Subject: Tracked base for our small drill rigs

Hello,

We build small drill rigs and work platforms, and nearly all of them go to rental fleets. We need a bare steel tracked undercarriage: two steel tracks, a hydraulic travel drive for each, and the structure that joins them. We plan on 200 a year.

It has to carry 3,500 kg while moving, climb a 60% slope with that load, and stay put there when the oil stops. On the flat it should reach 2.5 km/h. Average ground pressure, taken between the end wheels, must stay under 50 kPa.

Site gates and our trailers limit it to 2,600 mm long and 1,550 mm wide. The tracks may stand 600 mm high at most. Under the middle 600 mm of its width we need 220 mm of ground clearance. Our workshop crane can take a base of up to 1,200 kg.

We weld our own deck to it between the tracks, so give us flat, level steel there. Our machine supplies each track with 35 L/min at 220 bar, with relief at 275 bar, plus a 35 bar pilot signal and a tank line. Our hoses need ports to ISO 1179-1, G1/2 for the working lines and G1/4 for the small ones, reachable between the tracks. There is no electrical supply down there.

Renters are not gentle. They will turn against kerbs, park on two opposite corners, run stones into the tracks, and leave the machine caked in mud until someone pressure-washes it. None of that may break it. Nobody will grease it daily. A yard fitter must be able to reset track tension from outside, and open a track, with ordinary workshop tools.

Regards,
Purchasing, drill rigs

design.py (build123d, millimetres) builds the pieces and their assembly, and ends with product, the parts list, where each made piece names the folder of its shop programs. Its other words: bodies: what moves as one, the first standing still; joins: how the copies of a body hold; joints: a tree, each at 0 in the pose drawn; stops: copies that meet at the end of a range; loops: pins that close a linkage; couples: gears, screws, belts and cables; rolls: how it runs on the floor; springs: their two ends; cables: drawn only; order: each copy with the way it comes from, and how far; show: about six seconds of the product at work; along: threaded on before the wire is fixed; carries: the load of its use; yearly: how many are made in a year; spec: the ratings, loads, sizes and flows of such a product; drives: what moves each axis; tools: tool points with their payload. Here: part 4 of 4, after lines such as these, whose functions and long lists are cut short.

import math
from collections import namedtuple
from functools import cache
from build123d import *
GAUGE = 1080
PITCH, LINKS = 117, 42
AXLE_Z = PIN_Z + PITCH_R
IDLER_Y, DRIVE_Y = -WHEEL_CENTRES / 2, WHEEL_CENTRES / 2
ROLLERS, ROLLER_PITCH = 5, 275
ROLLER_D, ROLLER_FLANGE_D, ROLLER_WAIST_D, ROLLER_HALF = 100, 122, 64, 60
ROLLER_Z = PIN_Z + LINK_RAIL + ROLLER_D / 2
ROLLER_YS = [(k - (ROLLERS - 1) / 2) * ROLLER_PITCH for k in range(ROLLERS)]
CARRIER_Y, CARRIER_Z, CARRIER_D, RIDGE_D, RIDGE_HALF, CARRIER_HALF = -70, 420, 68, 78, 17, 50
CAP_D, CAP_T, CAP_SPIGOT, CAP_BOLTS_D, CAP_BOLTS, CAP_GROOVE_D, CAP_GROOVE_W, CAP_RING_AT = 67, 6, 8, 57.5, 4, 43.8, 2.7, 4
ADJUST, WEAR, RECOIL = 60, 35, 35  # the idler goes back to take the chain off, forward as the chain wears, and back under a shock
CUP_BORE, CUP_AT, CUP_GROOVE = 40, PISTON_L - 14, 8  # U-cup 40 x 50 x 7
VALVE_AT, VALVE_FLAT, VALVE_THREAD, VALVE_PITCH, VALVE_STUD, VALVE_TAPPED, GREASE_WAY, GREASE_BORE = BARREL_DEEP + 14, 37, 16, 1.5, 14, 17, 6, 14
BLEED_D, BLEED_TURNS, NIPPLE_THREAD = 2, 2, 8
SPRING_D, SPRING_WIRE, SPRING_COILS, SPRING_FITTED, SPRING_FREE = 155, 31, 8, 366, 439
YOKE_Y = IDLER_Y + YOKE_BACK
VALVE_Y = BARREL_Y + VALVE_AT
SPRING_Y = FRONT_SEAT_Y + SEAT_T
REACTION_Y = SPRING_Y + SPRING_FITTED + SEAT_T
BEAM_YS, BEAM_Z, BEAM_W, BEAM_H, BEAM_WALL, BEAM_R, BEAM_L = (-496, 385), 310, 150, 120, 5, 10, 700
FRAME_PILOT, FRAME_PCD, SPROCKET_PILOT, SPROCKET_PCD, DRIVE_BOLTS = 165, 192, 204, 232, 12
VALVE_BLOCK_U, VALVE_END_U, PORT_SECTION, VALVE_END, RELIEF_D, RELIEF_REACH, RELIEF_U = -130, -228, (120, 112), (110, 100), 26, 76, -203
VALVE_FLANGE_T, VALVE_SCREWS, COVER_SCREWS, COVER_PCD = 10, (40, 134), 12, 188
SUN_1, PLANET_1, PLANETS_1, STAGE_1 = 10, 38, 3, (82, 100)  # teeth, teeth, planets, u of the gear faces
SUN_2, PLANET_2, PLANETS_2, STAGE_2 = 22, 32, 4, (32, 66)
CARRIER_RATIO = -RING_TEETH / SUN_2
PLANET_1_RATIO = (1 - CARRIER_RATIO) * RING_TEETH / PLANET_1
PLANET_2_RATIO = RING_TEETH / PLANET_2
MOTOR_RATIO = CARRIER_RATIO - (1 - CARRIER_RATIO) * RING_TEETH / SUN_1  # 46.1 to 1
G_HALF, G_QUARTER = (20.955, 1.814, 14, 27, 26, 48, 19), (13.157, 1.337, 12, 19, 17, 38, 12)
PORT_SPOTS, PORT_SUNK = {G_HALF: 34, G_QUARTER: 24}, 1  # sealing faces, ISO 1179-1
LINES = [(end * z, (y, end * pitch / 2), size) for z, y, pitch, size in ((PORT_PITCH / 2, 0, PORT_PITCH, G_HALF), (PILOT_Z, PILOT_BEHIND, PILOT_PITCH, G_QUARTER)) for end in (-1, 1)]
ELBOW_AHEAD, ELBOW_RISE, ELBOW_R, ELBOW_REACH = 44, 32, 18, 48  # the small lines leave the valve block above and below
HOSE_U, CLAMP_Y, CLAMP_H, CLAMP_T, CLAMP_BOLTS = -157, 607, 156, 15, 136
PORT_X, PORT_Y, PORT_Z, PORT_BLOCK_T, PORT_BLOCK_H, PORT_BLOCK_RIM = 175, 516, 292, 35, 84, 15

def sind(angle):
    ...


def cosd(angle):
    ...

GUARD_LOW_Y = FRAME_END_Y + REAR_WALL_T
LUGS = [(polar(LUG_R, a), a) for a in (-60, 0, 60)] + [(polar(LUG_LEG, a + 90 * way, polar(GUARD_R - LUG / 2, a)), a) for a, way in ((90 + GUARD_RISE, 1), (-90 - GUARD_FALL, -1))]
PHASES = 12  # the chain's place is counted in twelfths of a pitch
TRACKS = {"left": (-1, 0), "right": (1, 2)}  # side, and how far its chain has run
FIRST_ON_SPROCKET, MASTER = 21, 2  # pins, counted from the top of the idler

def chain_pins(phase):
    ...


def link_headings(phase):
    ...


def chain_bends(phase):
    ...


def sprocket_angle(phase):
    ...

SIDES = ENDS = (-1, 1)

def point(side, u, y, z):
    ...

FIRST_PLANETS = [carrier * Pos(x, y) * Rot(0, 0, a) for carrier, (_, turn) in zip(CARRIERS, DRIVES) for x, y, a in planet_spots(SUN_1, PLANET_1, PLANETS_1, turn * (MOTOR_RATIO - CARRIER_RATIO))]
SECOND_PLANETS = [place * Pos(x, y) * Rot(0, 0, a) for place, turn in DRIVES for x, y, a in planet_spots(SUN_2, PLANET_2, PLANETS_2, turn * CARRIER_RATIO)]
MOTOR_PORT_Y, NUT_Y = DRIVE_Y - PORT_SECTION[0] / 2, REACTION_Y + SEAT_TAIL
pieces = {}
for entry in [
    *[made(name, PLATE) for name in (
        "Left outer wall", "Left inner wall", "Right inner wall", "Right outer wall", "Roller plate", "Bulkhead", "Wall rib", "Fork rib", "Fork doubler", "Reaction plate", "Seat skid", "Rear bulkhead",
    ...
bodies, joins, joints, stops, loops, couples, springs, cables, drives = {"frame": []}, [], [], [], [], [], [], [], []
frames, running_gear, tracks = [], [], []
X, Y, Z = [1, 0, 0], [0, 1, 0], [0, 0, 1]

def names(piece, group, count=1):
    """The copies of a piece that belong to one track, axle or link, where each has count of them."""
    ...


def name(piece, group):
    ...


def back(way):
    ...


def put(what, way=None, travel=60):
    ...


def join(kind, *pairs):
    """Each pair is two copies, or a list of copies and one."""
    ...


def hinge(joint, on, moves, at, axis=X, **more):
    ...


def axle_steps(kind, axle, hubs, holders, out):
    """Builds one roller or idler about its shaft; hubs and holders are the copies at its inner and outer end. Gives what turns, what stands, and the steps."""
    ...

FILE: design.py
# Hydraulics. The host machine's pump feeds each drive with 35 L/min at 220 bar, through its own valve section; its stop button cuts that flow.
#   A and B, DN12, 275 bar: port block G1/2 to the valve block. Pressure in either lifts the brake; without it the counterbalance valve shuts and the brake sets.
#   Case drain, DN6, 2 bar: valve block to port block G1/4, and on to the host's tank.
#   Second speed, DN6, 35 bar: port block G1/4 to the spool that tilts the swash plate.
# The hoses are of the compact two-wire kind, which bends to a radius of 90 in DN12 and 45 in DN6. There are no electrics and no sensors.
for i, (track, (side, phase)) in enumerate(TRACKS.items()):
    def one(piece):
        return name(piece, i)

    def many(piece, count):
        return names(piece, i, count)

    out, inward, wheel = [side, 0, 0], [-side, 0, 0], point(side, 0, DRIVE_Y, AXLE_Z)

    # The side frame is MAG welded, then painted.
    inner_wall, outer_wall = (f"{track.capitalize()} {wall} wall-1" for wall in ("inner", "outer"))
    pads, spacers, bars, ribs, lugs, rails = many("Beam pad", 2), many("Pad spacer", 4), many("Seat bar", 2), many("Drive rib", 2), many("Cover lug", len(LUGS)), many("Slide rail", 4)
    cross_plates, wall_ribs, fork_ribs = [one(p) for p in ("Bulkhead", "Reaction plate", "Roller plate", "Rear bulkhead")], many("Wall rib", 3), many("Fork rib", 4)
    doubler, skids, ring = one("Fork doubler"), many("Seat skid", 2), one("Drive plate")
    join("weld", ([inner_wall, *cross_plates, doubler, *rails[2:], *fork_ribs[2:]], outer_wall), ([*cross_plates, doubler, *rails[:2], *fork_ribs[:2], *wall_ribs, ring, one("Carrier post"), *spacers], inner_wall),
         ([*rails, doubler], one("Bulkhead")), (fork_ribs[:2], rails[1]), (fork_ribs[2:], rails[3]), ([*cross_plates[:2], cross_plates[3], *wall_ribs, *skids], one("Roller plate")), (spacers[:2], pads[0]), (spacers[2:], pads[1]),
         ([ring, one("Drive guard"), *ribs], one("Rear bulkhead")), ([one("Drive guard"), *ribs], ring), (lugs, one("Drive guard")), *zip(bars, pads))
    frames.append({"group": f"{track} floor", "steps": [put(one("Roller plate")), put(skids, Z, 20)]})
    frames.append({"group": f"{track} side frame", "steps": [
        put(inner_wall), put(outer_wall, out, 20), put(doubler, back(Z), 250), put(cross_plates[:2] + wall_ribs + fork_ribs, back(Z), 250), put(rails, back(Y), 430), put(f"@{track} floor", back(Z), 110),
        put(one("Rear bulkhead"), Y, 30), put(ring, Y, 160), put(ribs, Y, 180), put(one("Drive guard"), inward, 130), put(lugs, inward, 30), put(one("Carrier post"), Z, 30),
        put(spacers, inward, 30), put(pads, inward, 30), put(bars, inward, 30)]})

    # Bottom rollers: their halves are MAG welded on a mandrel.
    for k, y in enumerate(ROLLER_YS):
        halves, roller = names("Roller half", i * ROLLERS + k, 2), f"{track} roller {k + 1}"
        bodies[roller], _, steps = axle_steps("Roller", i * ROLLERS + k, halves, names("End collar", i * ROLLERS + k, 2), out)
        join("weld", halves)
        hinge(roller, "frame", roller, point(side, 0, y, ROLLER_Z))
        running_gear.append({"group": f"{roller} unit", "steps": [put(halves[0]), put(halves[1], out, 20), *steps]})
    running_gear += [put([f"@{track} roller {k + 1} unit"], back(Z), 120) for k in range(ROLLERS)] + [put(many("Roller bolt", 4 * ROLLERS), back(Z), 50)]

    # Carrier roller
    shell, shaft, inner, outer = one("Carrier shell"), one("Carrier shaft"), many("Carrier bearing inner ring", 2), many("Carrier bearing outer ring", 2)
    bodies[f"{track} carrier roller"] = [shell, *outer, one("Carrier seal"), one("Carrier cap"), one("Carrier O-ring"), *many("Carrier cap screw", CAP_BOLTS)]
    join("press", ([*outer, one("Carrier seal")], shell))
    join("snap", (one("Carrier circlip"), shaft))
    hinge(f"{track} carrier roller", "frame", f"{track} carrier roller", point(side, 0, CARRIER_Y, CARRIER_Z))
    running_gear += [
        {"group": f"{track} carrier cap", "steps": [put(one("Carrier cap")), put(one("Carrier O-ring"), inward, 15)]},
        {"group": f"{track} carrier unit", "steps": [
            put(shell), put([inner[0], outer[0]], inward, 40), put([inner[1], outer[1]], out, 40), put(one("Carrier seal"), inward, 20), put(shaft, inward, 110), put(one("Carrier circlip"), out, 25),
            put(f"@{track} carrier cap", out, 20), put(many("Carrier cap screw", CAP_BOLTS), out, 25)]},
        put(f"@{track} carrier unit", out, 60), put(one("Carrier washer"), inward, 15), put(one("Carrier bolt"), inward, 35)]

    # Idler and tensioner
    idler, yoke, piston, cylinder, seat = (one(p) for p in ("Idler wheel", "Yoke", "Grease piston", "Grease cylinder", "Rear seat"))
    bodies[f"{track} idler"], standing, steps = axle_steps("Idler", i, [idler, idler], many("Slide block", 2), out)
    bodies[f"{track} yoke"] = [*standing, yoke, *many("Yoke bolt", 4), piston, one("Piston seal"), one("Piston circlip"), *many("Wear ring", 2)]
    bodies[f"{track} cylinder"] = [cylinder, *[one(p) for p in ("Front seat", "Tie rod", "Preload nut", "Lock nut", "Piston wiper", "Valve ring", "Valve ring lip", "Valve keeper screw")]]
    bodies[f"{track} valve"] = [one(p) for p in ("Grease valve", "Check ball", "Check spring", "Check screw", "Grease nipple")]
    join("press", (piston, yoke), ([one("Front seat"), one("Piston wiper")], cylinder))
    join("snap", ([one("Piston circlip"), *many("Wear ring", 2)], piston))
    join("weld", (one("Stop tube"), seat))
    joints += [
        {"name": f"{track} recoil", "type": "slide", "on": "frame", "moves": f"{track} cylinder", "at": point(side, 0, REACTION_Y, AXLE_Z), "axis": Y, "range": [0, RECOIL]},
        {"name": f"{track} adjuster", "type": "slide", "on": f"{track} cylinder", "moves": f"{track} yoke", "at": point(side, 0, YOKE_Y + CUP_AT, AXLE_Z), "axis": Y, "range": [0, ADJUST], "holds_by": "load"},
        {"name": f"{track} bleed", "type": "screw", "on": f"{track} cylinder", "moves": f"{track} valve", "at": point(side, VALVE_FLAT, VALVE_Y, AXLE_Z), "axis": out, "pitch": VALVE_PITCH, "range": [0, 360 * BLEED_TURNS]}]
    hinge(f"{track} idler", f"{track} yoke", f"{track} idler", point(side, 0, IDLER_Y, AXLE_Z))
    stops += [{"joint": f"{track} recoil", "at": 0, "between": [one("Preload nut"), seat]}, {"joint": f"{track} recoil", "at": RECOIL, "between": [cylinder, one("Stop tube")]},
              {"joint": f"{track} adjuster", "at": ADJUST, "between": [piston, cylinder]}, {"joint": f"{track} adjuster", "at": 0, "between": [idler, name("Left chain link", i * LINKS + 2)]},
              {"joint": f"{track} bleed", "at": 0, "between": [one("Grease valve"), one("Valve ring")]}, {"joint": f"{track} bleed", "at": 360 * BLEED_TURNS, "between": [one("Grease valve"), one("Valve keeper screw")]}]
    springs.append({"copy": one("Recoil spring"), "from": [f"{track} cylinder", point(side, 0, SPRING_Y, AXLE_Z)], "to": ["frame", point(side, 0, SPRING_Y + SPRING_FITTED, AXLE_Z)]})
    running_gear += [  # built on the bench, where a press holds the spring while the nuts go on; idler and tensioner then slide into the frame as one
        {"group": f"{track} spring stop", "steps": [put(seat), put(one("Stop tube"), back(Y), 20)]},
        {"group": f"{track} piston", "steps": [put(piston), put(many("Wear ring", 2)[0], Y, 70), put(many("Wear ring", 2)[1], Y, 45), put(one("Piston seal"), Y, 25), put(one("Piston circlip"), Y, 15)]},
        {"group": f"{track} check valve", "steps": [
            put(one("Grease valve")), put(one("Check ball"), inward, 35), put(one("Check spring"), inward, 30), put(one("Check screw"), inward, 15), put(one("Grease nipple"), out, 15)]},
        {"group": f"{track} spring pack", "steps": [
            put(cylinder), put(one("Front seat"), Y, 60), put(one("Tie rod"), Y, 50), put(one("Recoil spring"), Y, 440), put(f"@{track} spring stop", Y, 380), put(one("Preload nut"), Y, 45), put(one("Lock nut"), Y, 30),
            put(f"@{track} piston", back(Y), 130), put(one("Piston wiper"), back(Y), 100), put([one("Valve ring"), one("Valve ring lip")], out, 50), put(f"@{track} check valve", out, 60), put(one("Valve keeper screw"), out, 75)]},
        {"group": f"{track} idler unit", "steps": [put(idler), *steps, put(yoke, Y, 160), put(many("Yoke bolt", 4), back(Y), 130), put(f"@{track} spring pack", Y, 30)]},
        put(f"@{track} idler unit", back(Y), 1060)]

    # Travel drive and sprocket
    first, second, rotor, carrier, hub = many("First planet", PLANETS_1), many("Second planet", PLANETS_2), one("Motor rotor"), one("Planet carrier"), one("Drive hub")
    sprocket, hub_parts = f"{track} sprocket", [hub, one("Hub cover"), *many("Hub cover screw", COVER_SCREWS), one("Hub seal turning half"), *many("Hub bearing outer ring", 2)]
    seated = [*[one(p) for p in ("Motor swash plate", "Motor brake", "Motor bearing", "Motor shaft seal", "Hub seal fixed half")], *many("Hub bearing inner ring", 2)]
    housing = [*[one(p) for p in ("Drive spindle", "Drive valve block", "Motor valve plate", "Hub ring nut")], *many("Valve block screw", 4), *seated]
    join("press", (seated, one("Drive spindle")), (hub_parts[-3:], hub), (one("Motor valve plate"), one("Drive valve block")))
    bodies[sprocket] = [*hub_parts, one("Sprocket"), *many("Sprocket bolt", DRIVE_BOLTS)]
    hinge(sprocket, "frame", sprocket, wheel)
    gearing = [(f"{track} rotor", "frame", [rotor], wheel, MOTOR_RATIO, one("Hub cover")), (f"{track} planet carrier", "frame", [carrier], wheel, CARRIER_RATIO, hub)]
    gearing += [(f"{track} first planet {k + 1}", f"{track} planet carrier", [gear_wheel], list(FIRST_PLANETS[i * PLANETS_1 + k].position), PLANET_1_RATIO, hub) for k, gear_wheel in enumerate(first)]
    gearing += [(f"{track} second planet {k + 1}", "frame", [gear_wheel], list(SECOND_PLANETS[i * PLANETS_2 + k].position), PLANET_2_RATIO, hub) for k, gear_wheel in enumerate(second)]
    for joint, on, parts, at, ratio, mate in gearing:
        bodies[joint] = parts
        hinge(joint, on, joint, at)
        couples.append({"follows": joint, "drive": sprocket, "ratio": ratio, "between": [parts[0], mate], "unit": True})
    # 28 cm3 at 220 bar, 92% in the motor and 90% in the gears: 3,740 N m and 2 km/h; 4,700 at the relief valves' 275 bar; 41 rpm in second speed.
    drives.append({"joint": sprocket, "by": [one("Drive spindle"), hub], "rated": 3740, "peak": 4700, "speed": 245, "brake": True})
    elbows, clamps = many("Pilot hose elbow", 2), many("Hose clamp", 2)
    running_gear += [
        put([*housing, *hub_parts, *[part for _, _, parts, *_ in gearing for part in parts]], out, 200), put(many("Drive bolt", DRIVE_BOLTS), inward, 190),
        put(one("Sprocket"), out, 150), put(many("Sprocket bolt", DRIVE_BOLTS), out, 50),
        {"put": many("Working hose end", 2), "path": [[0, -20, 0], [-side * 100, 0, 0]]}, *[{"put": [elbow], "path": [[0, 0, side * end * 16], [-side * 100, 0, 0]]} for elbow, end in zip(elbows, ENDS)],
        *[{"put": ends, "path": [[side * 18, 0, 0], [0, 0, -140]]} for ends in (many("Pilot hose end", 2), names("Working hose end", 2 + i, 2))],
        put(clamps[0], inward, 30), put(clamps[1], inward, 30), put(many("Clamp washer", 2), inward, 10), put(many("Clamp bolt", 2), inward, 75), put(many("Working port plug", 2) + many("Pilot port plug", 2), inward, 25)]
    for z, port, size in LINES:
        *_, length, d = size
        start = (MOTOR_PORT_Y - length, AXLE_Z + z) if size == G_HALF else (DRIVE_Y - ELBOW_AHEAD - ELBOW_REACH, AXLE_Z + math.copysign(PORT_SECTION[1] / 2 + ELBOW_RISE, z))
        u, y, rise = PORT_X + PORT_BLOCK_T - PORT_SUNK + length - GAUGE / 2, PORT_Y + port[0], PORT_Z + port[1] - AXLE_Z - z
        bend, slope = CLAMP_Y - y, math.degrees(math.atan2(rise, HOSE_U - u - 20))  # a quarter circle from the clamp, then an easy run to the port
        cables.append({"d": d, "finish": "black rubber", "through": [
            *[["frame", point(side, HOSE_U, *at), back(Y)] for at in (start, (GUARD_LOW_Y, AXLE_Z + z), (CLAMP_Y, AXLE_Z + z))],
            ["frame", point(side, HOSE_U - bend * cosd(slope), y, AXLE_Z + z + bend * sind(slope)), [-side * cosd(slope), 0, sind(slope)]],
            ["frame", point(side, u, y, AXLE_Z + z + rise), inward]]})

    # The links swing about their pins, and the master pin closes the loop.
    pins, bends, ways = chain_pins(phase), chain_bends(phase), link_headings(phase)
    link = [f"{track} link {k + 1}" for k in range(LINKS)]
    shoes, lefts, rights, bushings, washers = many("Track shoe", LINKS), many("Left chain link", LINKS), many("Right chain link", LINKS), many("Chain bushing", LINKS), many("Chain seal washer", 2 * LINKS)
    plain = many("Chain pin", LINKS - 1)
    pressed = plain[:MASTER - 1] + [one("Master pin")] + plain[MASTER - 1:]
    for k in range(LINKS):
        bodies[link[k]] = [shoes[k], lefts[k], rights[k], bushings[k], pressed[k], *washers[2 * k:2 * k + 2]]
        join("weld", ([lefts[k], rights[k]], shoes[k]))
        join("press", ([lefts[k], rights[k]], bushings[k]), *([([lefts[k], rights[k]], pressed[k])] if k != MASTER - 1 else []))  # the master pin slides
    bodies[link[MASTER - 1]] += [one("Split pin"), one("Pin stop")]
    join("weld", (one("Pin stop"), (lefts if side < 0 else rights)[MASTER - 1]))
    hinge(f"{track} tooth", sprocket, link[FIRST_ON_SPROCKET], point(side, 0, *pins[FIRST_ON_SPROCKET]), range=[-1, 1])
    for k in [*range(FIRST_ON_SPROCKET + 1, LINKS), *range(MASTER)]:
        hinge(f"{track} pin {k + 1}", link[k - 1], link[k], point(side, 0, *pins[k]), range=[-14 - bends[k], 35 - bends[k]], limp=True)
    for k in range(FIRST_ON_SPROCKET, MASTER, -1):
        hinge(f"{track} pin {k + 1}", link[k], link[k - 1], point(side, 0, *pins[k]), back(X), range=[-14 - bends[k], 35 - bends[k]], limp=True)
    loops.append({"between": [link[MASTER - 1], link[MASTER]], "at": point(side, 0, *pins[MASTER]), "axis": X})
    # The shoes are MAG welded on in a jig, with preheat and a low heat input, like any tempered low-carbon boron steel.
    tracks += [
        {"group": f"{track} track", "steps": [
            put(bushings), put(washers[::2], X, 20), put(washers[1::2], back(X), 20), put(lefts, back(X), 30), put(rights, X, 30), put(plain, out, 100), put(one("Pin stop"), out, 20),
            *[put(shoes[k % LINKS], [0, sind(ways[k % LINKS]), -cosd(ways[k % LINKS])], 40) for k in range(MASTER, MASTER + LINKS)]]},
        {"put": [f"@{track} track"], "in_place": "wound"}, put(one("Master pin"), out, 200), put(one("Split pin"), [0, cosd(ways[MASTER - 1]), sind(ways[MASTER - 1])], 35),
        put(one("Adjuster cover"), out, 20), put(many("Adjuster cover bolt", 4), out, 25), put(one("Drive cover"), inward, 60), put(many("Drive cover bolt", len(LUGS)), inward, 25)]

beams = []
for k, beam in enumerate(("front", "rear")):
    tube, plates, blocks = name("Crossbeam", k), [name("End plate", k), name("End plate", 2 + k)], names("Port block", 0, 2 * k)
    join("weld", (plates + blocks, tube))
    beams.append({"group": f"{beam} beam", "steps": [put(tube), put(plates[0], back(X), 20), put(plates[1], X, 20), *([put(blocks, Y, 20)] if blocks else [])]})
order = [*frames, *beams, put("@left side frame"), put("@front beam", X, 60), put("@rear beam", X, 60), put(names("Beam bolt", 0, 16), X, 60),
         put("@right side frame", X, 60), put(names("Beam bolt", 1, 16), back(X), 60), *running_gear, *tracks]


def driven(steps):
    """Every joint after both tracks have run forward by so many twelfths of a pitch."""
    pose = {}
    for track, (_, phase) in TRACKS.items():
        turn = sprocket_angle(phase + steps) - sprocket_angle(phase)
        run = steps * PITCH / PHASES
        pose |= {f"{track} sprocket": turn, f"{track} idler": turn, f"{track} carrier roller": math.degrees(2 * run / CARRIER_D)}
        pose |= {f"{track} roller {k + 1}": math.degrees(2 * run / ROLLER_D) for k in range(ROLLERS)}
        pose[f"{track} tooth"] = (link_headings(phase + steps)[FIRST_ON_SPROCKET] - link_headings(phase)[FIRST_ON_SPROCKET] - turn + 180) % 360 - 180
        pose |= {f"{track} pin {k + 1}": now - was for k, (now, was) in enumerate(zip(chain_bends(phase + steps), chain_bends(phase))) if k != MASTER}
    return {"roll": run, **{joint: round(value, 4) for joint, value in pose.items()}}


SHOW_STEPS = 4 * PHASES
show = [{"move": driven(steps), "seconds": 0.055, "steady": True} for steps in [*range(1, SHOW_STEPS + 1), *range(SHOW_STEPS - 1, -1, -1)]]
show += [{"move": {f"{track} {slide}": stroke for track in TRACKS}, "seconds": 0.3} for slide, full in (("recoil", RECOIL), ("adjuster", ADJUST)) for stroke in (full, 0)]

PAYLOAD = 3500
product = {
    "name": "Steel crawler undercarriage, 3,500 kg",
    "yearly": 200,
    "pieces": pieces,
    "bodies": bodies,
    "joins": joins,
    "joints": joints,
    "stops": stops,
    "loops": loops,
    "couples": couples,
    "springs": springs,
    "cables": cables,
    "drives": drives,
    "tools": [{"on": "Crossbeam-1", "at": [0, sum(BEAM_YS) / 2, BEAM_Z + BEAM_H / 2], "payload_kg": PAYLOAD}],
    "carries": [{"on": ["Crossbeam-1", "Crossbeam-2"], "newtons": round(PAYLOAD * 9.81)}],
    "rolls": {"along": back(Y), "wheels": []},
    "order": order,
    "show": show,
    "spec": {
        "grams": 920000,
        "mates": [["Port block-1", "G1/2"], ["Port block-1", "G1/4"], ["Drive plate-1", f"PCD {FRAME_PCD}"], ["Sprocket-1", f"PCD {SPROCKET_PCD}"]],
        "loads": [{"joint": "left sprocket", "newton_metres": 4700}, {"in": "Grease cylinder-1", "bar": 340}, {"on": "Idler wheel-1", "newtons": 66500, "way": Y}],
    },
}
